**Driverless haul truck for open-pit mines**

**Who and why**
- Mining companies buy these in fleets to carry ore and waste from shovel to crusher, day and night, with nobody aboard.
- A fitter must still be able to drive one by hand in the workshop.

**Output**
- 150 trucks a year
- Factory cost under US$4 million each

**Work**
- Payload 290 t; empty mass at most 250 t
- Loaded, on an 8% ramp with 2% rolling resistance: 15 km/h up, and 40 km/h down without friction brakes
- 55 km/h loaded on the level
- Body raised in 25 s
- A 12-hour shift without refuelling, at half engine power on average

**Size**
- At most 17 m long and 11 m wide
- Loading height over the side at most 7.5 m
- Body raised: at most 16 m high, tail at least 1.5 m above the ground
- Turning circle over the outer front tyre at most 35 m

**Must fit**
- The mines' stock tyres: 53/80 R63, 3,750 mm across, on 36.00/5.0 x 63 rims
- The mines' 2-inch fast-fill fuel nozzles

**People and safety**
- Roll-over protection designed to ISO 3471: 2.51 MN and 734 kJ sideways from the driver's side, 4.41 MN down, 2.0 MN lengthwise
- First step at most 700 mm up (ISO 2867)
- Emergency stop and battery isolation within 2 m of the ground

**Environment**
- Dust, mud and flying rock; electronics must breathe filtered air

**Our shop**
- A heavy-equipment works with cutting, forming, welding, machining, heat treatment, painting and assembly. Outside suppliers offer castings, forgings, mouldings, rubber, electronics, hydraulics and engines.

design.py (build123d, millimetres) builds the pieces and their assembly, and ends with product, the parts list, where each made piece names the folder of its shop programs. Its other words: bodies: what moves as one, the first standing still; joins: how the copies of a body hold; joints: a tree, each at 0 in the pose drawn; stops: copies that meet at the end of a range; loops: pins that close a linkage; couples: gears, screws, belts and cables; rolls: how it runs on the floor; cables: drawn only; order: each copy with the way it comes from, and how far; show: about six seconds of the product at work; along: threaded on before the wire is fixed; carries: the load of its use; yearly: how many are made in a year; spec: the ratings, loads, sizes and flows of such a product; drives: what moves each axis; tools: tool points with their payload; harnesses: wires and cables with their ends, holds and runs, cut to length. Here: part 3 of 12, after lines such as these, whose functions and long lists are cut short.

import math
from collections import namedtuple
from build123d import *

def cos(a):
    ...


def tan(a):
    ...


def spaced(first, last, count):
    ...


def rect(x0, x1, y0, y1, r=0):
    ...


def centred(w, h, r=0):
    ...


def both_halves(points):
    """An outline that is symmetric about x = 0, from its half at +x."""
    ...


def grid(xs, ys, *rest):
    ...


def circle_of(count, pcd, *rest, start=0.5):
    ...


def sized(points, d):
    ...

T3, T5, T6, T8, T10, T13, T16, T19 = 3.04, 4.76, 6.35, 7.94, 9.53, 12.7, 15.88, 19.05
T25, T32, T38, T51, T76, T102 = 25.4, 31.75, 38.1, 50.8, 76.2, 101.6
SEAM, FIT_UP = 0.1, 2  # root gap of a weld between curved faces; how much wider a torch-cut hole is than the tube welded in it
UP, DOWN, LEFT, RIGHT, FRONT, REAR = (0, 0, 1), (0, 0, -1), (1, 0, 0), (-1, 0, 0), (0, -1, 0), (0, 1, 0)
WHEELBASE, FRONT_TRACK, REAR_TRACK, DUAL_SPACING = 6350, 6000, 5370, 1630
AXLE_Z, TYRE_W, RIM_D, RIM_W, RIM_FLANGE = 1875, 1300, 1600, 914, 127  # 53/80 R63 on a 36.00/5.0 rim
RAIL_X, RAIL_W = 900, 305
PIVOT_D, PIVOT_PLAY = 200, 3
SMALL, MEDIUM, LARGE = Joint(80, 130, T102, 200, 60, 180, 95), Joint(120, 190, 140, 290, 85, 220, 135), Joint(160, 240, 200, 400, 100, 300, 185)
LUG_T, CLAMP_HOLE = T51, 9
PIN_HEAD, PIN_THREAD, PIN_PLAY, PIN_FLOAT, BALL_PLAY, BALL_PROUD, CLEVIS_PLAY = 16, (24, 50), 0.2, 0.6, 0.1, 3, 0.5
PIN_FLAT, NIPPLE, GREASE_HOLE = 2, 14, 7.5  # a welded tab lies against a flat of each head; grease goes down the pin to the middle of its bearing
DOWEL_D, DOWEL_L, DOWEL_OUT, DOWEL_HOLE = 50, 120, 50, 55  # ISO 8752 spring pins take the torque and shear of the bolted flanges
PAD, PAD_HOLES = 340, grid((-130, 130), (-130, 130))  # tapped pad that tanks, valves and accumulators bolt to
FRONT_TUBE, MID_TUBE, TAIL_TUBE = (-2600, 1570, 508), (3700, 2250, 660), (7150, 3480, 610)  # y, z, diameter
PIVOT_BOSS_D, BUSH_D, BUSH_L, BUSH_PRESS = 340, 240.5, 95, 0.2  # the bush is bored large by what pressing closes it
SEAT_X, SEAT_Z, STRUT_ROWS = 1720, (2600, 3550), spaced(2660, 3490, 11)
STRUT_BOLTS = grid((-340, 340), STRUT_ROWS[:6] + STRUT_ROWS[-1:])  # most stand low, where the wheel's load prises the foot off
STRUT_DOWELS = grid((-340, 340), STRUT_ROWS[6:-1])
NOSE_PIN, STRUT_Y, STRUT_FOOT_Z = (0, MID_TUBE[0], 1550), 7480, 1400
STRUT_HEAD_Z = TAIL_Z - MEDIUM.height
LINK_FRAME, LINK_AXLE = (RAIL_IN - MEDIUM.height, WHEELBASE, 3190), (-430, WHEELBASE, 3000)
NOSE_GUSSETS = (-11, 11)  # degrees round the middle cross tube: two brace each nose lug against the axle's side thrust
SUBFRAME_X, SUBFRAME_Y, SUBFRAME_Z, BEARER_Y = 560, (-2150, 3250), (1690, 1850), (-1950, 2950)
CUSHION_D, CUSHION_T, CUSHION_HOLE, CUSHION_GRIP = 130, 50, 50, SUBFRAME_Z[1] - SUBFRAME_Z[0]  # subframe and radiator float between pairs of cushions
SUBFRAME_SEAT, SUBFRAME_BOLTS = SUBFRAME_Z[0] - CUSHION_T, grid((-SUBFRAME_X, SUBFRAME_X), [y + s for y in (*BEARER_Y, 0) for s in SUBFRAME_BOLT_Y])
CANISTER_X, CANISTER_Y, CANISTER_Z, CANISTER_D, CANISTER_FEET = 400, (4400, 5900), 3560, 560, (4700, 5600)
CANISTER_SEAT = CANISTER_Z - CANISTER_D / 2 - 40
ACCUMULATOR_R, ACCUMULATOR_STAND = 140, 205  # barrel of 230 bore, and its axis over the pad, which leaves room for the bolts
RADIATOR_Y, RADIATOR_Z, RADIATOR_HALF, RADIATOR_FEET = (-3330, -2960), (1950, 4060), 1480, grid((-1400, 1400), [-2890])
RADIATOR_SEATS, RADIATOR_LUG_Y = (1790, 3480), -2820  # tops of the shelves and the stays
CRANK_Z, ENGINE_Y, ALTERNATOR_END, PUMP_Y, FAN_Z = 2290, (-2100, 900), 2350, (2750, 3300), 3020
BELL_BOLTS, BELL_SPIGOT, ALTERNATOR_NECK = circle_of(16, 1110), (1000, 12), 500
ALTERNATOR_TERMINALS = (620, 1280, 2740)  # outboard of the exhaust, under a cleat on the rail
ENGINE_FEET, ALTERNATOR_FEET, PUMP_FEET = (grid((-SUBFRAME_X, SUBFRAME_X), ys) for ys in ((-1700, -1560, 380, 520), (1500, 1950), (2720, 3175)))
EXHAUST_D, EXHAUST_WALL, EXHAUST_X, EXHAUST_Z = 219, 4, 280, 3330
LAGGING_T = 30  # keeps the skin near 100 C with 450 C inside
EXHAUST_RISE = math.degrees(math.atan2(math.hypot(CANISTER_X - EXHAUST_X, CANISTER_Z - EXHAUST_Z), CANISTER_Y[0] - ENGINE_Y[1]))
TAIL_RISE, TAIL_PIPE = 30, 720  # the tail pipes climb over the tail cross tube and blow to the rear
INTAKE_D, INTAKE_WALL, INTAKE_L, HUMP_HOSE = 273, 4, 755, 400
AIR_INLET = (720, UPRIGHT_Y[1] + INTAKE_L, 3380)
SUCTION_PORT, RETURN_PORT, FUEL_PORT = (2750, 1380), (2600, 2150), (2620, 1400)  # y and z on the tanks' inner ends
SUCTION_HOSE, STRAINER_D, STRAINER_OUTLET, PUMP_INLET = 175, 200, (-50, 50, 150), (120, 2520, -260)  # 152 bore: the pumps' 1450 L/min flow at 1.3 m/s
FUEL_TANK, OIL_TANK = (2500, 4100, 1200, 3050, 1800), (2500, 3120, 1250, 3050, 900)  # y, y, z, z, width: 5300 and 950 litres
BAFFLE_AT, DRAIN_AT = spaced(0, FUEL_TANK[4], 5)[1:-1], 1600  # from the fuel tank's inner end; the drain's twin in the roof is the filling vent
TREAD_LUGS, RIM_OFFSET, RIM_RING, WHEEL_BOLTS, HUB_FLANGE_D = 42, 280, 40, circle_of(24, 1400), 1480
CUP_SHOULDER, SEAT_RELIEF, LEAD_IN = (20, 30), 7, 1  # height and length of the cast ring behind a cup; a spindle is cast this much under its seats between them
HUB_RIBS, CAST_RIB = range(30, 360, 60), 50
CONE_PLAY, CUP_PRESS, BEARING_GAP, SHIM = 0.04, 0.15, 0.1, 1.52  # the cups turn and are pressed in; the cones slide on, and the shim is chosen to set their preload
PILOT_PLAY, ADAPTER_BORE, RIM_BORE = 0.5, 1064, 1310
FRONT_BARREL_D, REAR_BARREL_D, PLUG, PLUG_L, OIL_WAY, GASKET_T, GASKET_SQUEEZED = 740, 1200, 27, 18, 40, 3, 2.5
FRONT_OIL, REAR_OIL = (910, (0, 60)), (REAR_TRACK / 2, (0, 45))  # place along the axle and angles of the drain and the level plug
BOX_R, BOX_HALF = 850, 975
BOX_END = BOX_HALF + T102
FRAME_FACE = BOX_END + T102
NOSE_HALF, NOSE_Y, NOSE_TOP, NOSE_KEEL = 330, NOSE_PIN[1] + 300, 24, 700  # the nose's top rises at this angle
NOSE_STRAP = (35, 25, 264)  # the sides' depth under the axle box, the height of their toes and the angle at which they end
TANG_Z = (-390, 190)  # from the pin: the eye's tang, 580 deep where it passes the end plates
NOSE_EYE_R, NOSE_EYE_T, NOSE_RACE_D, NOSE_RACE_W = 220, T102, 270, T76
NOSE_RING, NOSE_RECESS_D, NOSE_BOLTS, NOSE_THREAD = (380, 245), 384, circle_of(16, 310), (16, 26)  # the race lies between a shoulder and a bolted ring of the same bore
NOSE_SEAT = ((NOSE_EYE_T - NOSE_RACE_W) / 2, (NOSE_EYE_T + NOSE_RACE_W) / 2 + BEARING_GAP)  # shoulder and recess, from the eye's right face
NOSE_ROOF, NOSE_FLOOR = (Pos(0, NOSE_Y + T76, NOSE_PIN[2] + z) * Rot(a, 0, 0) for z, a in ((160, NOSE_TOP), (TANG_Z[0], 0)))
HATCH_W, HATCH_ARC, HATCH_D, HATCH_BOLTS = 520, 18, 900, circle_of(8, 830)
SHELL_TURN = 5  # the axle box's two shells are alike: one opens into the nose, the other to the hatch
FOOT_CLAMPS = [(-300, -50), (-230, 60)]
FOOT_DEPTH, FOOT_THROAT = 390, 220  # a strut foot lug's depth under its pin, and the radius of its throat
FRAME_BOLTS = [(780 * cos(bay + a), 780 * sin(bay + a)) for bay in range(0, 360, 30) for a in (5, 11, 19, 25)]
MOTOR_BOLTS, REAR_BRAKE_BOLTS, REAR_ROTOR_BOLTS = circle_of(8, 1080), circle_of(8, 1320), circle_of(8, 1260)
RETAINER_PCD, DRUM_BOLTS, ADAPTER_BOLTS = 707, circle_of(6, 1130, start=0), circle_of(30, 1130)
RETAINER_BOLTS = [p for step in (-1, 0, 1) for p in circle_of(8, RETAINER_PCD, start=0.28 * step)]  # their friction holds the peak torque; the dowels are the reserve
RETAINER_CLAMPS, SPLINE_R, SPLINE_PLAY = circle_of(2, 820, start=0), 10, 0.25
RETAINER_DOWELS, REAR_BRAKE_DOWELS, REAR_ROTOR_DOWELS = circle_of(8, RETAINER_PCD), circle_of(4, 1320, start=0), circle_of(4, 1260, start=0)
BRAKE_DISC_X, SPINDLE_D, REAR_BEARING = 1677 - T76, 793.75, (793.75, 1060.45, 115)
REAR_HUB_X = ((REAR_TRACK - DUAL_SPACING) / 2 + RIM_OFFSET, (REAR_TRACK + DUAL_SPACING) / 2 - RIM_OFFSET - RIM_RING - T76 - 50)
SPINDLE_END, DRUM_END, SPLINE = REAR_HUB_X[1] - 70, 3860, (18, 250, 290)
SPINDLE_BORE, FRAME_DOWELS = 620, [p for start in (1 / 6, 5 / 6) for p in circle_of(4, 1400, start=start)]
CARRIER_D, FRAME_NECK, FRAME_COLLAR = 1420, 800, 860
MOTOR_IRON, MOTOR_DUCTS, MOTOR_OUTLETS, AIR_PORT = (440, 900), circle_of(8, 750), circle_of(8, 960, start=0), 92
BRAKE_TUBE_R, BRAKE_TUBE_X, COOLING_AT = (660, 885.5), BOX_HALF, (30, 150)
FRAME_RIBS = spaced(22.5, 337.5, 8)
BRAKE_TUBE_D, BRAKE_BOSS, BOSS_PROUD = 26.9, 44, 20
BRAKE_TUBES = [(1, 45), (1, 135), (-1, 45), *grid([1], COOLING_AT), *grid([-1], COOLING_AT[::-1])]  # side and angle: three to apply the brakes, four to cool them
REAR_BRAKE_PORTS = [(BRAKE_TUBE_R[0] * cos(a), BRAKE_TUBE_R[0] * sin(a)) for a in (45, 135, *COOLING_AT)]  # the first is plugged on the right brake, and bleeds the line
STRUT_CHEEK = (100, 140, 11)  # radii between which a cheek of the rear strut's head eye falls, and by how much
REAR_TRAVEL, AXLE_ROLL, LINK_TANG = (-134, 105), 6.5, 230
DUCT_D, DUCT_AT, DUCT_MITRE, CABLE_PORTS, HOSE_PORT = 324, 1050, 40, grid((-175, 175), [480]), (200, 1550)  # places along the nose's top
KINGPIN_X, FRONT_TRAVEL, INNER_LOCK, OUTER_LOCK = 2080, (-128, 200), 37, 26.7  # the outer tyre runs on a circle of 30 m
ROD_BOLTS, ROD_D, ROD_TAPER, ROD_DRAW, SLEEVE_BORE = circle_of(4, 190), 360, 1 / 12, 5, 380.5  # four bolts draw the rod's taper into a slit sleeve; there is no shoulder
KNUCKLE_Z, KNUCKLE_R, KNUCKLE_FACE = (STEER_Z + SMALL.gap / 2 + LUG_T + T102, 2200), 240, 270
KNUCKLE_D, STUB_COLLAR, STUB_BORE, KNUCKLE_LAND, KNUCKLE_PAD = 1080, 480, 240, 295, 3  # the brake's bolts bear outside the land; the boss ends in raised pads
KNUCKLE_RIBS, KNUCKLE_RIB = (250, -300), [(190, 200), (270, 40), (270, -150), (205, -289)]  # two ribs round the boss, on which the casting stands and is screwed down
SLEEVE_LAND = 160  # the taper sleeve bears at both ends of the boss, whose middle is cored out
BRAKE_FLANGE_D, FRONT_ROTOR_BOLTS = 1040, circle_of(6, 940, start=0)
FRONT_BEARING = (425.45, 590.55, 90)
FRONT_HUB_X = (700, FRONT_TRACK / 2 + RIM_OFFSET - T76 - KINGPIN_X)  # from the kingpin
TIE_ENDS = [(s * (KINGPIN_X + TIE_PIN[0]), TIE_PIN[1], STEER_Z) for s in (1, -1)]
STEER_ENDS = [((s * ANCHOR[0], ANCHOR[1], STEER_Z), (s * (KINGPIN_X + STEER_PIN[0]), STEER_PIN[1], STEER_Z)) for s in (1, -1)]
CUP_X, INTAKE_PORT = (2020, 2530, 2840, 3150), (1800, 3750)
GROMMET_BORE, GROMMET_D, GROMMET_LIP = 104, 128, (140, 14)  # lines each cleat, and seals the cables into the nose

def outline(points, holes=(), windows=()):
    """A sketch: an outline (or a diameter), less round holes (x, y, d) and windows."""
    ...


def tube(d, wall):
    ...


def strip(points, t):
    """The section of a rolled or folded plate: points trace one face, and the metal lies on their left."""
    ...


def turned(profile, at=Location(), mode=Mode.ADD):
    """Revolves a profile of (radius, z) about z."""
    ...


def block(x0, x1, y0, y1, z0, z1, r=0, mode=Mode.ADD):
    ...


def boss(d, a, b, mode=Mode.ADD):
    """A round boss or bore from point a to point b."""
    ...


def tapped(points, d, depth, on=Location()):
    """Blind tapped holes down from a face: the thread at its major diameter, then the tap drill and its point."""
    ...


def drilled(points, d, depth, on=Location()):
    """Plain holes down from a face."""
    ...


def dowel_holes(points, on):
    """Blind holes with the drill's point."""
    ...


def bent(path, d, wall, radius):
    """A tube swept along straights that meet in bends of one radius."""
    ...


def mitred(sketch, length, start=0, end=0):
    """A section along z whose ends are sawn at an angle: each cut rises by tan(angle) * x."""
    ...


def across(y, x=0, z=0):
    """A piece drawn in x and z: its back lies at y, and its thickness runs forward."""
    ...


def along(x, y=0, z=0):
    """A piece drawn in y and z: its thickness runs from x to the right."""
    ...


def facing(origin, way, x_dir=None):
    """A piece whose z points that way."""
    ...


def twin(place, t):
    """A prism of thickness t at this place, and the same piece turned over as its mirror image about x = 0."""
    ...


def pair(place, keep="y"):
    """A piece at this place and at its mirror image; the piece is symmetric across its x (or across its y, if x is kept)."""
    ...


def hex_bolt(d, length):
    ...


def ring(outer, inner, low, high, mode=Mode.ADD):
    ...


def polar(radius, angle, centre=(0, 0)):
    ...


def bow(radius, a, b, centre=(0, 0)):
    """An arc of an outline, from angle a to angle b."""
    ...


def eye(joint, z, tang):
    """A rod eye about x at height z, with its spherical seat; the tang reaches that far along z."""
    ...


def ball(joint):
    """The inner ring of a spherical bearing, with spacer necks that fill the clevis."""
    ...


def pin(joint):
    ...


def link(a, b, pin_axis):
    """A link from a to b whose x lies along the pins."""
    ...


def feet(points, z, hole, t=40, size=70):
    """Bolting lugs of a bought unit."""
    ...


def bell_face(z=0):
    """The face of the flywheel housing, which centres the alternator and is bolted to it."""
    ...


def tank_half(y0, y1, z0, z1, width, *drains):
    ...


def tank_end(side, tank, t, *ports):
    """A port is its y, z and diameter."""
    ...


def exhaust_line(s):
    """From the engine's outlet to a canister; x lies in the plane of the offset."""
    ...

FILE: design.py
def intake_branch(s):
    """Place and length of the pipe from the intake's elbow down to its hump hose."""
    elbow, aim = Vector(s * INTAKE_PORT[0], AIR_INLET[1], INTAKE_PORT[1]), Vector(s * (AIR_INLET[0] + HUMP_HOSE / 2), *AIR_INLET[1:])
    return Location(Plane(elbow, FRONT, aim - elbow)), INTAKE_L


def make_subframe_beam():
    with BuildPart() as piece:
        extrude(Pos(0, 0, SUBFRAME_Y[0]) * outline(rect(-70, 70, SUBFRAME_Z[0] - SUBFRAME_Z[1], 0)), SUBFRAME_Y[1] - SUBFRAME_Y[0])
        top = facing((0, 0, 0), (0, 1, 0), (-1, 0, 0))
        tapped([(0, y) for x, y in ENGINE_FEET + ALTERNATOR_FEET + PUMP_FEET if x > 0], 36, 70, top)
        drilled([(0, y) for x, y in SUBFRAME_BOLTS if x > 0], CUSHION_HOLE, CUSHION_GRIP, top)
    return piece.part


def make_cushion():
    with BuildPart() as piece:
        # The sleeves of a pair butt in the middle, so the bolt is tightened on steel.
        r, sleeve, neck = CUSHION_D / 2, -CUSHION_GRIP / 2, CUSHION_HOLE / 2 - 0.2
        turned([(18.5, sleeve), (neck, sleeve, -2), (neck, 0), (r - 3, 0), (r - 3, CUSHION_T - 6), (r, CUSHION_T - 6), (r, CUSHION_T), (18.5, CUSHION_T)])
    return piece.part


def make_engine():
    with BuildPart() as piece:
        (nose, bell), seat = ENGINE_Y, SUBFRAME_Z[1] - CRANK_Z
        extrude(across(bell - 260) * outline(both_halves([(400, seat), (440, -100), (440, 150), (640, 620), (330, 800), (120, 560)])), bell - nose - 360)
        block(-380, 380, -850, 250, seat - 370, seat, 60)  # sump
        boss(1180, (0, bell - 260, 0), (0, bell, 0))  # flywheel housing
        drilled([(0, 0)], BELL_SPIGOT[0], BELL_SPIGOT[1] + 3, bell_face())
        tapped(BELL_BOLTS, 24, 45, bell_face())
        boss(640, (0, nose, 0), (0, nose + 100, 0))  # damper
        block(-200, 200, nose + 20, nose + 200, 300, FAN_Z - CRANK_Z + 150)
        boss(360, (0, nose - 240, FAN_Z - CRANK_Z), (0, nose + 20, FAN_Z - CRANK_Z))  # fan clutch
        block(-170, 170, nose + 300, bell - 400, 540, 1000)  # exhaust manifolds in the vee
        for s in (1, -1):
            heads = [Pos(s * 480, y, 700) * Rot(0, s * 30, 0) * Pos(-150, -120, 0) for y in spaced(nose + 260, bell - 420, 9)]
            add([p * Solid.make_box(300, 240, 170) for p in heads])
            boss(190, (s * 610, nose + 200, 380), (s * 610, bell - 400, 380))  # intake manifold
            boss(110, (s * 460, nose + 300, 0), (s * 460, bell - 700, 0))  # oil cooler pipe
            block(*sorted((s * 60, s * 700)), nose + 80, nose + 330, 830, 1330, 30)  # intercooler
            for y in (AIR_INLET[1], -700, 100):
                boss(430, (s * 130, y, 1090), (s * 420, y, 1090))  # turbochargers
            boss(190, (s * 290, nose + 300, 1180), (s * 290, 100, 1180))
            boss(INTAKE_D, *((s * x, AIR_INLET[1], AIR_INLET[2] - CRANK_Z) for x in (400, AIR_INLET[0])))
            boss(EXHAUST_D + 40, *((s * EXHAUST_X, y, EXHAUST_Z - CRANK_Z) for y in (200, bell)))
            extrude(Pos(0, 0, -CRANK_Z) * exhaust_line(s) * outline(EXHAUST_D + 0.6), 90, both=True, mode=Mode.SUBTRACT)  # slip joint: the hot pipe grows by 28
        feet(ENGINE_FEET, seat, 39)
    return piece.part


def make_fan():
    # Fan, crankshaft, alternator and pumps turn as one, but have no joint here
    with BuildPart() as piece:
        boss(560, (0, 0, 300), (0, 0, 485))
        boss(240, (0, 0, 0), (0, 0, 300))
        add([Rot(0, 0, a) * Pos(240, 0, 400) * Rot(28, 0, 0) * Pos(0, -170, -6) * Solid.make_box(700, 340, 12) for a in range(0, 360, 45)])
    return piece.part


def make_bolt_m36x100():
    return hex_bolt(36, 100)


def make_alternator():
    with BuildPart() as piece:
        length = ALTERNATOR_END - ENGINE_Y[1]
        flange = [(0, -BELL_SPIGOT[1]), *grid([BELL_SPIGOT[0] / 2 - 0.1], (-BELL_SPIGOT[1], 0)), (590, 0), (590, 25), (ALTERNATOR_NECK, 25), (ALTERNATOR_NECK, 300)]
        turned([*flange, (620, 330), (620, length - 330), (560, length - 300), (560, length - 60, -30), (150, length - 60), (150, length), (0, length)], bell_face())
        drilled(BELL_BOLTS, 26, 25, bell_face() * Pos(0, 0, 25))
        x, y, top = ALTERNATOR_TERMINALS
        block(380, x + 40, y - 135, y + 135, 200, top - CRANK_Z, 20)  # terminal box
        for x, y in ALTERNATOR_FEET:
            block(*sorted((x * 0.6, x * 0.85)), y - 70, y + 70, SUBFRAME_Z[1] - CRANK_Z, -300)
            block(*sorted((x * 0.88, x * 1.3)), y - 70, y + 70, SUBFRAME_Z[1] - CRANK_Z + 40, 380, mode=Mode.SUBTRACT)
        feet(ALTERNATOR_FEET, SUBFRAME_Z[1] - CRANK_Z, 39)
    return piece.part


def make_pump_set():
    with BuildPart() as piece:
        turned([(0, ALTERNATOR_END), (120, ALTERNATOR_END), (120, PUMP_Y[0]), (200, PUMP_Y[0]), (200, PUMP_Y[1] - 220, -15), (140, PUMP_Y[1] - 220), (140, PUMP_Y[1], -15), (0, PUMP_Y[1])], facing((0, 0, 0), (0, 1, 0)))
        x, y, z = PUMP_INLET
        boss(SUCTION_HOSE + 15, PUMP_INLET, (x, y, 0))
        boss(SUCTION_HOSE - 5, (x, y, -100), (x, PUMP_Y[0] + 150, -100))
        for _, y in PUMP_FEET[:2]:
            block(-110, 110, y - 70, y + 70, SUBFRAME_Z[1] - CRANK_Z, 0)
            block(-400, 400, y - 70, y + 70, SUBFRAME_Z[1] - CRANK_Z, SUBFRAME_Z[1] - CRANK_Z + 40)
        feet(PUMP_FEET, SUBFRAME_Z[1] - CRANK_Z, 39)
    return piece.part


def make_radiator():
    with BuildPart() as piece:
        (y0, y1), (z0, z1) = RADIATOR_Y, RADIATOR_Z
        block(-RADIATOR_HALF, RADIATOR_HALF, y0 + 40, y1, z0, z1)
        add([Solid.make_box(30, 40, z1 - z0, Plane((x - 15, y0, z0))) for x in spaced(15 - RADIATOR_HALF, RADIATOR_HALF - 15, 7)])
        extrude(across(y1 + 300, 0, FAN_Z) * tube(1990, 15), 300)
        for s in (1, -1):
            for z in RADIATOR_SEATS:
                block(*sorted((s * 1320, s * RADIATOR_HALF)), -3140, RADIATOR_LUG_Y, z + CUSHION_T, z + CUSHION_T + CUSHION_GRIP)
        for z in RADIATOR_SEATS:
            drilled(RADIATOR_FEET, CUSHION_HOLE, CUSHION_GRIP, Pos(0, 0, z + CUSHION_T + CUSHION_GRIP))
    return piece.part


def make_bolt_m24x60():
    return hex_bolt(24, 60)


def make_intake_pipe():
    with BuildPart() as piece:
        mitred(tube(INTAKE_D, INTAKE_WALL), INTAKE_L, end=-45)
    return piece.part


def make_exhaust_canister():
    with BuildPart() as piece:
        (y0, y1), r, bore = CANISTER_Y, CANISTER_D / 2, EXHAUST_D / 2 - EXHAUST_WALL
        turned([(bore, y0), (bore + 24, y0), (r, y0 + 160), (r, y1 - 160), (bore + 24, y1), (bore, y1)], facing((0, 0, 0), (0, 1, 0)))
        for y in CANISTER_FEET:
            block(-180, 180, y - 40, y + 40, CANISTER_SEAT - CANISTER_Z, -200)
            block(-340, 340, y - 40, y + 40, CANISTER_SEAT - CANISTER_Z, CANISTER_SEAT - CANISTER_Z + 16)
        drilled(grid((-315, 315), CANISTER_FEET), 18, 16, Pos(0, 0, CANISTER_SEAT - CANISTER_Z + 16))
    return piece.part


def make_exhaust_pipe():
    with BuildPart() as piece:
        mitred(tube(EXHAUST_D, EXHAUST_WALL), 50 + (CANISTER_Y[0] - ENGINE_Y[1]) / cos(EXHAUST_RISE), end=EXHAUST_RISE)
    return piece.part


def make_exhaust_lagging():
    with BuildPart() as piece:
        end, outer = (CANISTER_Y[0] - ENGINE_Y[1]) / cos(EXHAUST_RISE) - 12, EXHAUST_D + 2 * LAGGING_T
        ring(outer, EXHAUST_D, 40, end)
        for z in spaced(100, end - 80, 7):  # band clamps
            ring(outer + 4, outer - 2, z, z + 20)
    return piece.part


def make_tail_pipe():
    with BuildPart() as piece:
        mitred(tube(EXHAUST_D, EXHAUST_WALL), TAIL_PIPE, TAIL_RISE, TAIL_RISE / 2)
    return piece.part


def make_accumulator():
    with BuildPart() as piece:
        block(-PAD / 2, PAD / 2, -PAD / 2, PAD / 2, 0, 25, 30)
        block(-60, 60, -PAD / 2, PAD / 2, 25, ACCUMULATOR_STAND)
        turned([(0, -560), (ACCUMULATOR_R, -560, -25), (ACCUMULATOR_R, 1150, -25), (20, 1150), (20, 1210), (0, 1210)], facing((0, 0, ACCUMULATOR_STAND), (0, 1, 0)))
        drilled(PAD_HOLES, 26, 25, Pos(0, 0, 25))
    return piece.part


def make_valve_block():
    with BuildPart() as piece:
        block(-PAD / 2, PAD / 2, -PAD / 2, PAD / 2, 0, 25, 30)
        block(-160, 160, -90, 90, 25, 220, 8)
        for x in (-60, 60):
            boss(80, (x, 90, 130), (x, 300, 130))
        drilled(PAD_HOLES, 26, 25, Pos(0, 0, 25))
    return piece.part


def make_fuel_tank_end():
    # The port takes the fuel cock on the inner end, and the fast-fill receiver on the outer.
    return tank_end(-1, FUEL_TANK, T19, (*FUEL_PORT, 52))


def make_fuel_tank_shell():
    return tank_half(*FUEL_TANK, DRAIN_AT)


def make_fuel_tank_baffle():
    with BuildPart() as piece:
        # Stiffens floor, roof and walls; fuel and air pass its corners.
        y0, y1, z0, z1, _ = FUEL_TANK
        extrude(outline(centred(y1 - y0 - 2 * T8, z1 - z0 - 2 * T8, -240), [(0, 0, 600)]), T5)
    return piece.part


def make_tapped_boss():
    with BuildPart() as piece:
        extrude(outline(centred(90, 90), [(0, 0, 36)]), T38)
    return piece.part


def make_fuel_cock():
    with BuildPart() as piece:
        turned([(0, -150), (25, -150), (25, 0), (50, 0), (50, 15), (0, 15)])
    return piece.part


def make_fuel_receiver():
    with BuildPart() as piece:
        turned([(22, -T19), (25, -T19), (25, 0), (55, 0), (55, 15), (38, 15), (38, 90), (48, 90), (48, 135, -5), (0, 135), (0, 125), (22, 125)])
    return piece.part


def make_oil_tank_back():
    return tank_end(1, OIL_TANK, T19, (*SUCTION_PORT, STRAINER_D + FIT_UP), (*RETURN_PORT, 122))


def make_oil_tank_end():
    return tank_end(1, OIL_TANK, T10)


def make_oil_tank_shell():
    return tank_half(*OIL_TANK)


def make_suction_strainer():
    with BuildPart() as piece:
        r = STRAINER_D / 2
        turned([(0, -600), (r, -600), (r, 0), (r + 20, 0), (r + 20, 15), (0, 15)])
        boss(SUCTION_HOSE, (0, 0, 0), STRAINER_OUTLET)
    return piece.part


def make_return_filter():
    with BuildPart() as piece:
        turned([(0, -600), (60, -600), (60, 0), (80, 0), (80, 130), (0, 130)])
    return piece.part


# ---------------------------------------------------------------- wheels, hubs and brakes

def bearing_cone(bore, outer, width):
    """Inner ring with its rollers; the thick side is at z = 0."""
    high, low = outer / 2 - 0.2 * (outer - bore) / 2, outer / 2 - 0.45 * (outer - bore) / 2
    with BuildPart() as piece:
        turned([(bore / 2, 4), (bore / 2 + 4, 0), (bore / 2 + 40, 0), (bore / 2 + 40, 8), (high - BEARING_GAP, 8), (low - BEARING_GAP, width - 8), (bore / 2 + 4, width - 8), (bore / 2, width - 12)])
    return piece.part


def bearing_cup(bore, outer, width):
    high, low = outer / 2 - 0.2 * (outer - bore) / 2, outer / 2 - 0.45 * (outer - bore) / 2
    with BuildPart() as piece:
        turned([(high, 0), (outer / 2 - 4, 0), (outer / 2, 4), (outer / 2, width - 4), (outer / 2 - 4, width), (low, width), (low, width - 8), (high, 8)])
    return piece.part


def disc_pack(root, tip, first, count):
    """Radius and z of discs that stand out from a drum, one every 40."""
    return [p for z in range(first, first + 40 * count, 40) for p in ((root, z), (tip, z), (tip, z + 19), (root, z + 19))]


def brake_housing(outer, bore, length):
    """Back plate, piston, shell and the steel discs that stand still."""
    r = outer / 2
    turned([(bore / 2, 0), (bore / 2, 70), (r - 200, 70), (r - 200, 99), (r - 50, 99), *disc_pack(r - 50, r - 200, 120, 3), (r - 50, length - 70), (r - 10, length - 70), (r, length - 80), (r, 0)])


def brake_rotor(outer, bore, length):
    """Splined hub with its friction discs, and the flange that bolts to the wheel hub."""
    r = outer / 2
    turned([(r - 240, 80), (r - 210, 80), *disc_pack(r - 210, r - 60, 100, 4), (r - 210, length - 69.5), (r - 20, length - 69.5), (r - 20, length), (bore / 2, length), (bore / 2, length - 60), (r - 240, length - 60)])


def rear(x=0, turned_over=False):
    return [p * Rot(180 * turned_over, 0, 0) for p in pair(along(x, WHEELBASE, AXLE_Z))]


def brake_port_face():
    return Pos(0, 0, -T76 - BOSS_PROUD) * Rot(0, 180, 0)


def brake_tubes():
    return [rear()[s < 0] * Rot(0, 0, 90 + s * (a - 90)) for s, a in BRAKE_TUBES]


def oil_ports(d, ports):
    """Places that look outward from a hub: with one plug lowest, to drain it, the other is at the oil's level."""
    z, angles = ports
    return [Rot(0, 0, a) * along(d / 2, 0, z) for a in angles]


def oil_holes(outer, inner, ports, d):
    for place in oil_ports(outer, ports):
        drilled([(0, 0)], d, (outer - inner) / 2 + 5, place)


def cup_seats(bearing, ends, cups, stock):
    """A hub's bore from its outer end inward: two seats, each with a shoulder for its cup."""
    r, (high, long), lead = (bearing[1] - CUP_PRESS) / 2, CUP_SHOULDER, 0 if stock else -LEAD_IN
    half = lambda end, cup, s: [(r - stock, end + s * stock, lead), (r - stock, cup + s * stock), (r - high, cup + s * stock), (r - high, cup - s * long), (r + SEAT_RELIEF, cup - 3 * s * long)]
    return half(ends[1], cups[1] - bearing[2], 1) + half(ends[0], cups[0] + bearing[2], -1)[::-1]


def cone_seats(bearing, collar, bore, cones, stock):
    """A spindle from its shoulder to its end: two seats with a relief between them."""
    r, land, lead = (bearing[0] - CONE_PLAY) / 2, bearing[2], 0 if stock else -LEAD_IN
    (first, last), waist = cones, r - SEAT_RELIEF
    return [(collar / 2, first + stock), (r + stock, first + stock), (r + stock, first + land - 4 * stock), (waist, first + land + 4 * SEAT_RELIEF), (waist, last - land - 4 * SEAT_RELIEF),
            (r + stock, last - land + 4 * stock), (r + stock, last - SHIM + stock, lead), (bore / 2, last - SHIM + stock)]


def wheel_frame_casting(stock=0):
    """Flange, ribbed neck, brake carrier and spindle; stock lies on the faces that are machined."""
    back, carrier, bore, neck = BOX_END - stock, BRAKE_DISC_X + T76, SPINDLE_BORE / 2, FRAME_NECK / 2
    with BuildPart() as piece:
        turned([(bore - stock, back), (BOX_R, back), (BOX_R, FRAME_FACE), (neck + 15, FRAME_FACE, -12), (neck + 15, BRAKE_DISC_X, -25), (CARRIER_D / 2, BRAKE_DISC_X), (CARRIER_D / 2, carrier),
                (neck, carrier, 25), (neck, REAR_HUB_X[0] - 130), (FRAME_COLLAR / 2, REAR_HUB_X[0] - 30),
                *cone_seats(REAR_BEARING, FRAME_COLLAR, SPINDLE_BORE, (REAR_HUB_X[0], SPINDLE_END), stock),
                (bore, carrier + 80), (bore - 40, FRAME_FACE + 150), (bore - 40, BOX_END + 100), (bore, BOX_END + 56), (bore - stock, BOX_END + 50 - 2 * stock)])
        if stock:
            ring(2 * BOX_R, CARRIER_D + 50, FRAME_FACE, FRAME_FACE + stock)
            ring(CARRIER_D, FRAME_COLLAR + 36, carrier, carrier + stock)
        rib = outline([(neck - 20, FRAME_FACE), (700, FRAME_FACE), (700, FRAME_FACE + 25), (neck - 20, BRAKE_DISC_X - 40)])
        for angle in FRAME_RIBS:
            extrude(Rot(0, 0, angle) * across(CAST_RIB / 2) * rib, CAST_RIB)
        drilled(MOTOR_OUTLETS, AIR_PORT + 8, FRAME_FACE - back, Pos(0, 0, FRAME_FACE))
    return piece.part


def rear_hub_casting(stock=0):
    (face, end), rim, barrel = REAR_HUB_X, HUB_FLANGE_D / 2 + stock, REAR_BARREL_D / 2
    with BuildPart() as piece:
        turned([(rim, face - T76 - stock), (rim, face), (barrel + 16, face), (barrel + 10, face - 4), (barrel - 15, face - 4, 15), (barrel, REAR_OIL[0] - 60), (barrel, end + stock), *cup_seats(REAR_BEARING, (face - T76, end), (face, SPINDLE_END), stock)])
        if stock:
            ring(2 * rim, REAR_BARREL_D + 33, face, face + stock)
    return piece.part


def spline(play):
    count, root, tip = SPLINE
    return [(*polar(r + play, 360 / count * (k + f) + s * play / 5), SPLINE_R) for k in range(count) for r, f, s in ((root, -0.3, -1), (tip, -0.2, -1), (tip, 0.2, 1), (root, 0.3, 1))]

def retainer_face(play):
    return outline(870, sized(RETAINER_BOLTS, 39) + sized(RETAINER_DOWELS, DOWEL_D) + sized(RETAINER_CLAMPS, CLAMP_HOLE), [spline(play)])


def to_axle_box(place):
    """How far a plate of the nose runs before it meets the shell."""
    centre = (place.inverse() * Pos(0, WHEELBASE, AXLE_Z)).position
    return min(centre.Y - math.sqrt((BOX_R + SEAM) ** 2 - (centre.Z - t) ** 2) for t in (0, T25))


def duct_line():
    """On the nose's top; z points up the cooling duct."""
    return NOSE_ROOF * Pos(0, DUCT_AT, T25) * Rot(DUCT_MITRE, 0, 0) * Rot(0, 0, -90)


def strut_feet():
    return pair(along(RAIL_X, STRUT_Y, STRUT_FOOT_Z))


def rear_struts():
    return [link((x, STRUT_Y, STRUT_HEAD_Z), (x, STRUT_Y, STRUT_FOOT_Z), (1, 0, 0)) for x in (RAIL_X, -RAIL_X)]


def link_foot():
    return [facing(LINK_AXLE, (0, 1, 0), (-1, 0, 0))]


def make_pivot_bush():
    with BuildPart() as piece:
        ring(BUSH_D + BUSH_PRESS, PIVOT_D + BUSH_PRESS, 0, BUSH_L)
        chamfer(piece.edges().filter_by(GeomType.CIRCLE), 1)
    return piece.part


def make_axle_shell():
    with BuildPart() as piece:
        extrude(strip(bow(BOX_R, -90, 90), T51), 2 * BOX_HALF)
        extrude(Pos(0, 0, BOX_HALF - HATCH_W / 2) * outline([(0, 0), *bow(BOX_R + 10, SHELL_TURN - HATCH_ARC, SHELL_TURN + HATCH_ARC)]), HATCH_W, mode=Mode.SUBTRACT)
    return piece.part


def make_axle_end_ring():
    with BuildPart() as piece:
        extrude(outline(2 * BOX_R, [(0, 0, 1170), *sized(FRAME_BOLTS, 36), *sized(FRAME_DOWELS, DOWEL_D)]), T102)
    return piece.part


def make_nose_side():
    with BuildPart() as piece:
        y, z = NOSE_Y + T76, NOSE_PIN[2]
        # Its lower edge runs on under the shell as a strap, so that the nose's pull enters the shell along a tangent.
        (depth, toe, angle), centre = NOSE_STRAP, (WHEELBASE, AXLE_Z)
        strap = [(y + NOSE_KEEL, z + TANG_Z[0] - 20, 600), (WHEELBASE - BOX_R / 2, AXLE_Z - BOX_R - depth, 600), polar(BOX_R + toe, angle, centre)]
        extrude(outline([(y, z + 200), (y, z + TANG_Z[0] - 20), *strap, *bow(BOX_R + SEAM, angle, 123, centre)]), T38)
    return piece.part


def make_nose_top():
    with BuildPart() as piece:
        r = DUCT_D / 2 - 15
        reach = r / cos(DUCT_MITRE) - r
        mouth = bow(r, 0, 180, (0, DUCT_AT + reach)) + bow(r, 180, 360, (0, DUCT_AT - reach))
        extrude(outline(rect(T38 - NOSE_HALF, NOSE_HALF - T38, T25 * tan(NOSE_TOP), to_axle_box(NOSE_ROOF)), [(*HOSE_PORT, 44), *sized(CABLE_PORTS, GROMMET_D)], [mouth]), T25)
    return piece.part


def make_nose_bottom():
    with BuildPart() as piece:
        extrude(outline(rect(T38 - NOSE_HALF, NOSE_HALF - T38, 0, to_axle_box(NOSE_FLOOR))), T25)
    return piece.part


def make_nose_wing():
    with BuildPart() as piece:
        extrude(outline([(NOSE_HALF, 4450), (NOSE_HALF + 40, 4450), (BOX_HALF - 40, WHEELBASE - BOX_R - 40), (BOX_HALF - 40, WHEELBASE - BOX_R), (NOSE_HALF, WHEELBASE - BOX_R)]), T38)
    return piece.part


def make_nose_end_plate():
    with BuildPart() as piece:
        # One each side of the tang.
        extrude(outline(rect(NOSE_EYE_T / 2, NOSE_HALF, TANG_Z[0] - 20, TANG_Z[1] + 10)), T76)
    return piece.part


def make_nose_eye():
    with BuildPart() as piece:
        # The tang runs unbroken between the end plates and on as the nose's keel, so no weld crosses it where its moment peaks.
        (low, high), face = TANG_Z, NOSE_Y - NOSE_PIN[1]
        back, roof = face + T76, NOSE_ROOF.position.Z - NOSE_PIN[2]
        relief = [(back + 12, roof + 12 * tan(NOSE_TOP)), *bow(6, 0, -180, (back + 6, roof - 2))]  # clears the roof plate's corner
        step = [*bow(6, 180, 0, (back + 6, low + T25 + 2)), (back + 12, low + T25)]  # and the floor plate's
        tang = [(face - 60, low), (back, low), *step, (back + NOSE_KEEL, low + T25), (back + NOSE_KEEL, roof + NOSE_KEEL * tan(NOSE_TOP)), *relief, (back, high)]
        head = bow(NOSE_EYE_R, math.degrees(math.asin(high / NOSE_EYE_R)), 240)
        extrude(outline(head + tang, [(0, 0, NOSE_RING[1])]), NOSE_EYE_T)
        # The retainer lies in a recess, so that its bolts clear the lugs as the axle rolls.
        shoulder, recess = NOSE_SEAT
        drilled([(0, 0)], NOSE_RECESS_D, NOSE_EYE_T - recess, Pos(0, 0, NOSE_EYE_T))
        drilled([(0, 0)], NOSE_RACE_D - CUP_PRESS, recess - shoulder, Pos(0, 0, recess))
        tapped(NOSE_BOLTS, *NOSE_THREAD, Pos(0, 0, recess))
    return piece.part


def make_nose_retainer():
    with BuildPart() as piece:
        extrude(outline(NOSE_RING[0], [(0, 0, NOSE_RING[1]), *sized(NOSE_BOLTS, 18)]), T19)
    return piece.part


def nose_eye(z=0):
    return along(z - NOSE_EYE_T / 2, *NOSE_PIN[1:])


def nose_gussets():
    """Each stands on the tube, square to its skin, with its long edge on a lug."""
    feet = [Pos(0, *MID_TUBE[:2]) * Rot(angle, 0, 0) * across(T38 / 2, LARGE.gap / 2 + LUG_T, -MID_TUBE[2] / 2) for angle in NOSE_GUSSETS]
    return [place for foot in feet for place in twin(foot, T38)]


def make_nose_race():
    with BuildPart() as piece:
        extrude(outline(NOSE_RACE_D), NOSE_RACE_W / 2, both=True)
        turned(bow(LARGE.ball / 2 + BALL_PLAY, -90, 90), mode=Mode.SUBTRACT)
    return piece.part


def make_nose_ball():
    return ball(LARGE)


def make_strut_foot_lug():
    with BuildPart() as piece:
        saddle = bow(BOX_R + SEAM, -2, -62, (WHEELBASE - STRUT_Y, AXLE_Z - STRUT_FOOT_Z))
        extrude(outline([(-715, -310), (-200, -FOOT_DEPTH, 250), *bow(MEDIUM.radius, -45, 90), (-250, MEDIUM.radius, FOOT_THROAT), (-250, 445), *saddle], [(0, 0, MEDIUM.pin), *sized(FOOT_CLAMPS, CLAMP_HOLE)]), LUG_T)
    return piece.part


def make_link_saddle():
    with BuildPart() as piece:
        top = LINK_AXLE[2] - MEDIUM.height - T38 - AXLE_Z
        extrude(outline([(160, top), (-160, top), (-300, 830), *bow(BOX_R + SEAM, 110, 70), (300, 830)]), T51)
    return piece.part


def make_hatch_cheek():
    with BuildPart() as piece:
        _, high = polar(BOX_R + SEAM, HATCH_ARC + 2)
        extrude(outline([(BOX_R + 40, -high), (BOX_R + 40, high), *bow(BOX_R + SEAM, HATCH_ARC + 2, -HATCH_ARC - 2)]), T13)
    return piece.part


def make_hatch_sill():
    with BuildPart() as piece:
        extrude(outline(rect(-HATCH_W / 2, HATCH_W / 2, math.sqrt(BOX_R ** 2 - 270 ** 2) + SEAM, BOX_R + 40)), T13)
    return piece.part


def make_hatch_ring():
    with BuildPart() as piece:
        extrude(outline(HATCH_D, sized(HATCH_BOLTS, 16), [centred(HATCH_W, HATCH_W, 80)]), T25)
    return piece.part


def make_wheel_frame():
    casting, end = wheel_frame_casting(), Pos(0, 0, SPINDLE_END - SHIM)
    with BuildPart() as piece:
        add(casting)
        for holes, d in ((FRAME_BOLTS, 39), (FRAME_DOWELS, DOWEL_D)):
            drilled(holes, d, T102, Pos(0, 0, FRAME_FACE))
        for holes, d in ((REAR_BRAKE_BOLTS, 39), (REAR_BRAKE_DOWELS + REAR_BRAKE_PORTS, DOWEL_D)):
            drilled(holes, d, T76, Pos(0, 0, BRAKE_DISC_X + T76))
        tapped(MOTOR_BOLTS, 36, 65, Pos(0, 0, BOX_END) * Rot(180, 0, 0))
        tapped(RETAINER_BOLTS, 36, 70, end)
        dowel_holes(RETAINER_DOWELS, end)
    return piece.part


def make_brake_tube():
    with BuildPart() as piece:
        # Its end is held in the brake's port by a bite-ring O-ring stud, and its far leg is strapped to a bridge on the flange; stud and strap are not drawn
        (inner, outer), knee = BRAKE_TUBE_R, FRAME_FACE + 48
        bent([(inner, 0, BRAKE_DISC_X - 2), (inner, 0, knee), (outer, 0, knee), (outer, 0, BRAKE_TUBE_X)], BRAKE_TUBE_D, 3.2, 55)
    return piece.part


def make_rear_bearing_shim():
    with BuildPart() as piece:
        extrude(outline(790, [(0, 0, SPINDLE_BORE), *sized(RETAINER_BOLTS, 36.4), *sized(RETAINER_DOWELS, DOWEL_D + 0.4)]), SHIM)
    return piece.part


def make_rear_hub():
    casting, (face, end) = rear_hub_casting(), (Pos(0, 0, z) for z in REAR_HUB_X)
    with BuildPart() as piece:
        add(casting)
        for holes, d in ((WHEEL_BOLTS, 36), (REAR_ROTOR_BOLTS, 26), (REAR_ROTOR_DOWELS, DOWEL_D)):
            drilled(holes, d, T76, face)
        oil_holes(REAR_BARREL_D, REAR_BEARING[1], REAR_OIL, PLUG)
        tapped(DRUM_BOLTS, 24, 60, end)
        tapped(ADAPTER_BOLTS, 36, 70, end)
    return piece.part


def make_rear_bearing_cup():
    return bearing_cup(*REAR_BEARING)


def make_rear_bearing_cone():
    return bearing_cone(*REAR_BEARING)


def make_dowel():
    # Drawn as its hole squeezes it, from 50.7, and without its slit
    with BuildPart() as piece:
        ring(DOWEL_D, DOWEL_D - 19, DOWEL_OUT - DOWEL_L, DOWEL_OUT)
    return piece.part


def make_rear_brake_rotor():
    with BuildPart() as piece:
        brake_rotor(1400, 880, REAR_HUB_X[0] - BRAKE_DISC_X - 2 * T76)
        tapped(REAR_ROTOR_BOLTS, 24, 36, Pos(0, 0, REAR_HUB_X[0] - BRAKE_DISC_X - 2 * T76))
        drilled(REAR_ROTOR_DOWELS, DOWEL_D, DOWEL_HOLE, Pos(0, 0, REAR_HUB_X[0] - BRAKE_DISC_X - 2 * T76))
    return piece.part


def make_rear_brake_housing():
    with BuildPart() as piece:
        brake_housing(1400, 880, REAR_HUB_X[0] - BRAKE_DISC_X - 2 * T76)
        tapped(REAR_BRAKE_BOLTS, 36, 60, Rot(180, 0, 0))
        for x, y in REAR_BRAKE_PORTS:  # ISO 6149 ports reach through the carrier, so that no oil crosses the bolted face
            boss(BRAKE_BOSS, (x, y, 0), (x, y, -T76 - BOSS_PROUD))
        tapped(REAR_BRAKE_PORTS, PLUG, BOSS_PROUD, brake_port_face())
        drilled(REAR_BRAKE_DOWELS, DOWEL_D, DOWEL_HOLE, Rot(180, 0, 0))
    return piece.part


def make_bolt_m24x100():
    return hex_bolt(24, 100)


def make_bolt_m36x130():
    return hex_bolt(36, 130)


def make_splined_retainer():
    with BuildPart() as piece:
        # Clamps the bearings, and holds the reducer's ring gear against turning by milled and hardened teeth.
        extrude(retainer_face(SPLINE_PLAY), T76)
    return piece.part


def make_motor_stator():
    with BuildPart() as piece:
        (first, last), shield = MOTOR_IRON, BOX_END - 40
        pilot = SPINDLE_BORE / 2 - 0.2  # centres the motor in the wheel frame's machined bore
        turned([(70.1, 260), (445, 260), (470, 285), (470, last - 60), (490, last - 40), (490, shield), (580, shield), (580, BOX_END), (pilot, BOX_END), (pilot, 1100), (250, 1150), (200, 1300), (70.1, 1300)])
        for x, y in MOTOR_OUTLETS:
            boss(AIR_PORT + 30, (x, y, last - 20), (x, y, shield))
        turned([(0, 1220), (160, 1220), (270, 1060), (270, shield - 10), (465, shield - 10), (465, last), (292, last), (292, first), (430, first), (430, 320), (0, 320)], mode=Mode.SUBTRACT)
        drilled(MOTOR_DUCTS, AIR_PORT, last, Pos(0, 0, last))
        drilled(MOTOR_OUTLETS, AIR_PORT, BOX_END - last, Pos(0, 0, BOX_END))
        drilled(MOTOR_BOLTS, 39, 40, Pos(0, 0, BOX_END))
        block(-130, 130, 440, 560, 300, 560, 15)  # terminal box
        tapped(circle_of(4, 560), 24, 36, Pos(0, 0, 260) * Rot(180, 0, 0))
    return piece.part


def make_motor_rotor():
    with BuildPart() as piece:
        turned([(0, 250), (70, 250), (70, 320.2), (100, 320.2), (100, MOTOR_IRON[0]), *grid([290], MOTOR_IRON), (100, MOTOR_IRON[1]), (100, 1219.8), (70, 1219.8), (70, 1320), (0, 1320)])
        extrude(Pos(0, 0, 130) * outline(circle_of(6, 120)), 1320)  # splined ends
    return piece.part


def make_parking_brake_housing():
    with BuildPart() as piece:
        turned([(0, 100), (240, 100, -12), (240, 230), (310, 230), (310, 260), (90, 260), (90, 235), (205, 235), (205, 210), (100, 210), (100, 190), (205, 190), (205, 168), (100, 168), (100, 125), (0, 125)])
        drilled(circle_of(4, 560), 26, 30, Pos(0, 0, 260))
    return piece.part


def make_parking_brake_discs():
    with BuildPart() as piece:
        turned([(0, 140), (85, 140), (85, 168.3), (200, 168.3), (200, 189.7), (85, 189.7), (85, 210.3), (200, 210.3), (200, 234.7), (0, 234.7)])
        extrude(Pos(0, 0, 130) * outline(circle_of(6, 120.2)), 120, mode=Mode.SUBTRACT)
    return piece.part


def make_swing_link_tube():
    with BuildPart() as piece:
        ring(130, 60, LINK_TANG, math.dist(LINK_FRAME, LINK_AXLE) - LINK_TANG)
    return piece.part


def make_swing_link_eye():
    with BuildPart() as piece:
        eye(MEDIUM, 0, LINK_TANG)
    return piece.part


def make_swing_link_ball():
    return ball(MEDIUM)


def make_nose_pin():
    return pin(LARGE)


def make_rear_strut_housing():
    with BuildPart() as piece:
        # The head eye's cheeks taper from its bearing, so that it can lean 15 degrees between the lugs as the axle rolls.
        eye(MEDIUM, 0, 185)
        (seat, rim, fall), cheek = STRUT_CHEEK, MEDIUM.width / 2
        for side in pair(along(0)):
            turned([(seat, cheek), (rim, cheek - fall), (2 * rim, cheek - fall), (2 * rim, cheek)], side, Mode.SUBTRACT)
        turned([(0, 175), (200, 175, -45), (200, 960), (212, 960), (212, 1040), (150.1, 1040), (150.1, 700 + REAR_TRAVEL[1]), (170, 700 + REAR_TRAVEL[1]), (170, 420 + REAR_TRAVEL[0]), (0, 420 + REAR_TRAVEL[0])])
    return piece.part


def make_rear_strut_rod():
    with BuildPart() as piece:
        length = STRUT_HEAD_Z - STRUT_FOOT_Z
        turned([(0, length - 280), (90, length - 280), (90, 420), (169.9, 420), (169.9, 700), (150, 700), (150, length - 175, -30), (0, length - 175)])
        eye(MEDIUM, length, -185)
    return piece.part


def make_rear_strut_ball():
    return ball(MEDIUM)


def make_medium_pin():
    return pin(MEDIUM)


def make_grease_nipple():
    with BuildPart() as piece:
        stud_unit([(4, 0), (4, 8), (2.5, 11), (3.25, 13), (2, 15), (0, 15)], NIPPLE, 9)
        extrude(outline(circle_of(6, 17 / cos(30))), 6)
    return piece.part


def make_oil_plug():
    with BuildPart() as piece:
        # Its O-ring seats on a spot face, which is not drawn
        stud_unit([(16, 0), (16, 5, -1), (0, 5)], PLUG, PLUG_L)
        extrude(Pos(0, 0, -6) * outline(circle_of(6, 12 / cos(30))), 11, mode=Mode.SUBTRACT)
    return piece.part


def make_bolt_m16x40():
    return hex_bolt(16, 40)


# ---------------------------------------------------------------- front corners and steering

def front(out=0, turned_over=False):
    return [p * Rot(180 * turned_over, 0, 0) for p in pair(along(KINGPIN_X + out, 0, AXLE_Z))]


def kingpins(z=0):
    return [Pos(KINGPIN_X, 0, z), Pos(-KINGPIN_X, 0, z) * Rot(0, 0, 180)]


def arm_joints():
    return [Pos(p) * Rot(180, 0, 0) for p in TIE_ENDS + [b for _, b in STEER_ENDS]]


def knuckle_plate(holes):
    return outline([(KNUCKLE_FACE, -260), (KNUCKLE_FACE, 260), *bow(260, 90, 270)], holes)


def knuckle_casting(stock=0):
    """Kingpin boss, brake flange and stub axle: z runs out along the axle, y up the kingpin."""
    face, (low, high) = KNUCKLE_FACE + T76, (z - AXLE_Z for z in KNUCKLE_Z)
    with BuildPart() as piece:
        turned([(0, KNUCKLE_FACE), (KNUCKLE_D / 2, KNUCKLE_FACE), (KNUCKLE_D / 2, face), (STUB_COLLAR / 2 - 22, face, 25), (STUB_COLLAR / 2 - 22, FRONT_HUB_X[0] - 110), (STUB_COLLAR / 2, FRONT_HUB_X[0] - 25),
                *cone_seats(FRONT_BEARING, STUB_COLLAR, STUB_BORE, FRONT_HUB_X, stock), (STUB_BORE / 2, KNUCKLE_FACE + 10, -35), (0, KNUCKLE_FACE + 10)])
        side = [(KNUCKLE_R, KNUCKLE_FACE + 10), (KNUCKLE_R, KNUCKLE_FACE), (KNUCKLE_R - 55, KNUCKLE_FACE, 30)]
        extrude(across(high - KNUCKLE_PAD) * outline([(-x, *rest) for x, *rest in side] + bow(KNUCKLE_R + 10, 165, 375) + side[::-1]), high - low - 2 * KNUCKLE_PAD)
        boss(2 * KNUCKLE_R - 10, (0, low - stock, 0), (0, high + stock, 0))
        for y in KNUCKLE_RIBS:
            extrude(across(y + CAST_RIB) * outline(both_halves(KNUCKLE_RIB)), CAST_RIB)
        boss(SLEEVE_BORE - 2 * stock, (0, low - stock, 0), (0, high + stock, 0), Mode.SUBTRACT)
        chamber = lambda y, s: [(0, y - 3 * s * stock), (SLEEVE_BORE / 2 - stock, y - 3 * s * stock), (SLEEVE_BORE / 2 + SEAT_RELIEF, y + 3 * s * SEAT_RELIEF)]
        revolve(outline(chamber(low + SLEEVE_LAND, 1) + chamber(high - SLEEVE_LAND, -1)[::-1]), Axis.Y, mode=Mode.SUBTRACT)
        if stock:
            ring(KNUCKLE_D, STUB_COLLAR + 36, face, face + stock)
            span = math.degrees(math.acos(2 * KNUCKLE_LAND / KNUCKLE_D))
            for angle in (0, 180):
                extrude(Pos(0, 0, KNUCKLE_FACE - stock) * outline(bow(KNUCKLE_D / 2, angle - span, angle + span)), stock)
    return piece.part


def front_hub_casting(stock=0):
    (first, last), rim, barrel = FRONT_HUB_X, HUB_FLANGE_D / 2 + stock, FRONT_BARREL_D / 2
    with BuildPart() as piece:
        turned([(BRAKE_FLANGE_D / 2, first - stock), (BRAKE_FLANGE_D / 2, first + T76), (barrel, first + T76, -20), (barrel, last, 30), (rim, last), (rim, last + T76 + stock),
                *cup_seats(FRONT_BEARING, (first, last + T76), FRONT_HUB_X, stock)])
        rib = outline([(barrel - 20, first + T76 + 60), (barrel + 240, last - 25), (barrel + 240, last), (barrel - 20, last)])
        for angle in HUB_RIBS:
            extrude(Rot(0, 0, angle) * across(CAST_RIB / 2) * rib, CAST_RIB)
        if stock:
            ring(2 * rim, RIM_BORE - 20, last - stock, last)
    return piece.part


def on_taper(z, play=0):
    return (ROD_D / 2 - (KNUCKLE_Z[1] - z) * ROD_TAPER / 2 + play, z)


def make_front_strut_housing():
    with BuildPart() as piece:
        seat = SEAT_X + T76 - KINGPIN_X
        block(seat, seat + 60, -400, 400, *SEAT_Z)
        block(seat, -120, -200, 200, *SEAT_Z)
        turned([(0, 2520), (262, 2520), (262, 2600), (235, 2600), (235, 3860), (262, 3860), (262, 3930, -8), (40, 3930), (40, 3980), (0, 3980)])
        turned([(0, 2520), (180.1, 2520), (180.1, 3300 + FRONT_TRAVEL[0]), (205, 3300 + FRONT_TRAVEL[0]), (205, 3600 + FRONT_TRAVEL[1]), (0, 3600 + FRONT_TRAVEL[1])], mode=Mode.SUBTRACT)
        drilled(STRUT_BOLTS, 39, 60, along(seat + 60))
        drilled(STRUT_DOWELS, DOWEL_D, 60, along(seat + 60))
    return piece.part


def make_front_strut_rod():
    with BuildPart() as piece:
        # Solid from the knuckle to well above the gland, where the moment has fallen.
        end = KNUCKLE_Z[0] + ROD_DRAW
        turned([(0, end), (*on_taper(end), -5), on_taper(KNUCKLE_Z[1]), (ROD_D / 2, 3300), (204.9, 3300), (204.9, 3600), (130, 3600), (130, 3000, -60), (0, 3000)])
        tapped(ROD_BOLTS, 36, 75, Pos(0, 0, end) * Rot(180, 0, 0))
    return piece.part


def make_taper_sleeve():
    with BuildPart() as piece:
        # Drawn as the rod spreads it, and without its slit
        (low, high), r = KNUCKLE_Z, SLEEVE_BORE / 2 - 0.02
        turned([on_taper(low, 0.02), (r, low, -3), (r, high), on_taper(high, 0.02)])
    return piece.part


def make_knuckle_foot():
    with BuildPart() as piece:
        # One closes the knuckle's boss, one spaces the steering arm's plates; all are joined by 25 deep groove welds all round, which carry the steering torque.
        extrude(knuckle_plate(sized(ROD_BOLTS, 39)), T102)
    return piece.part
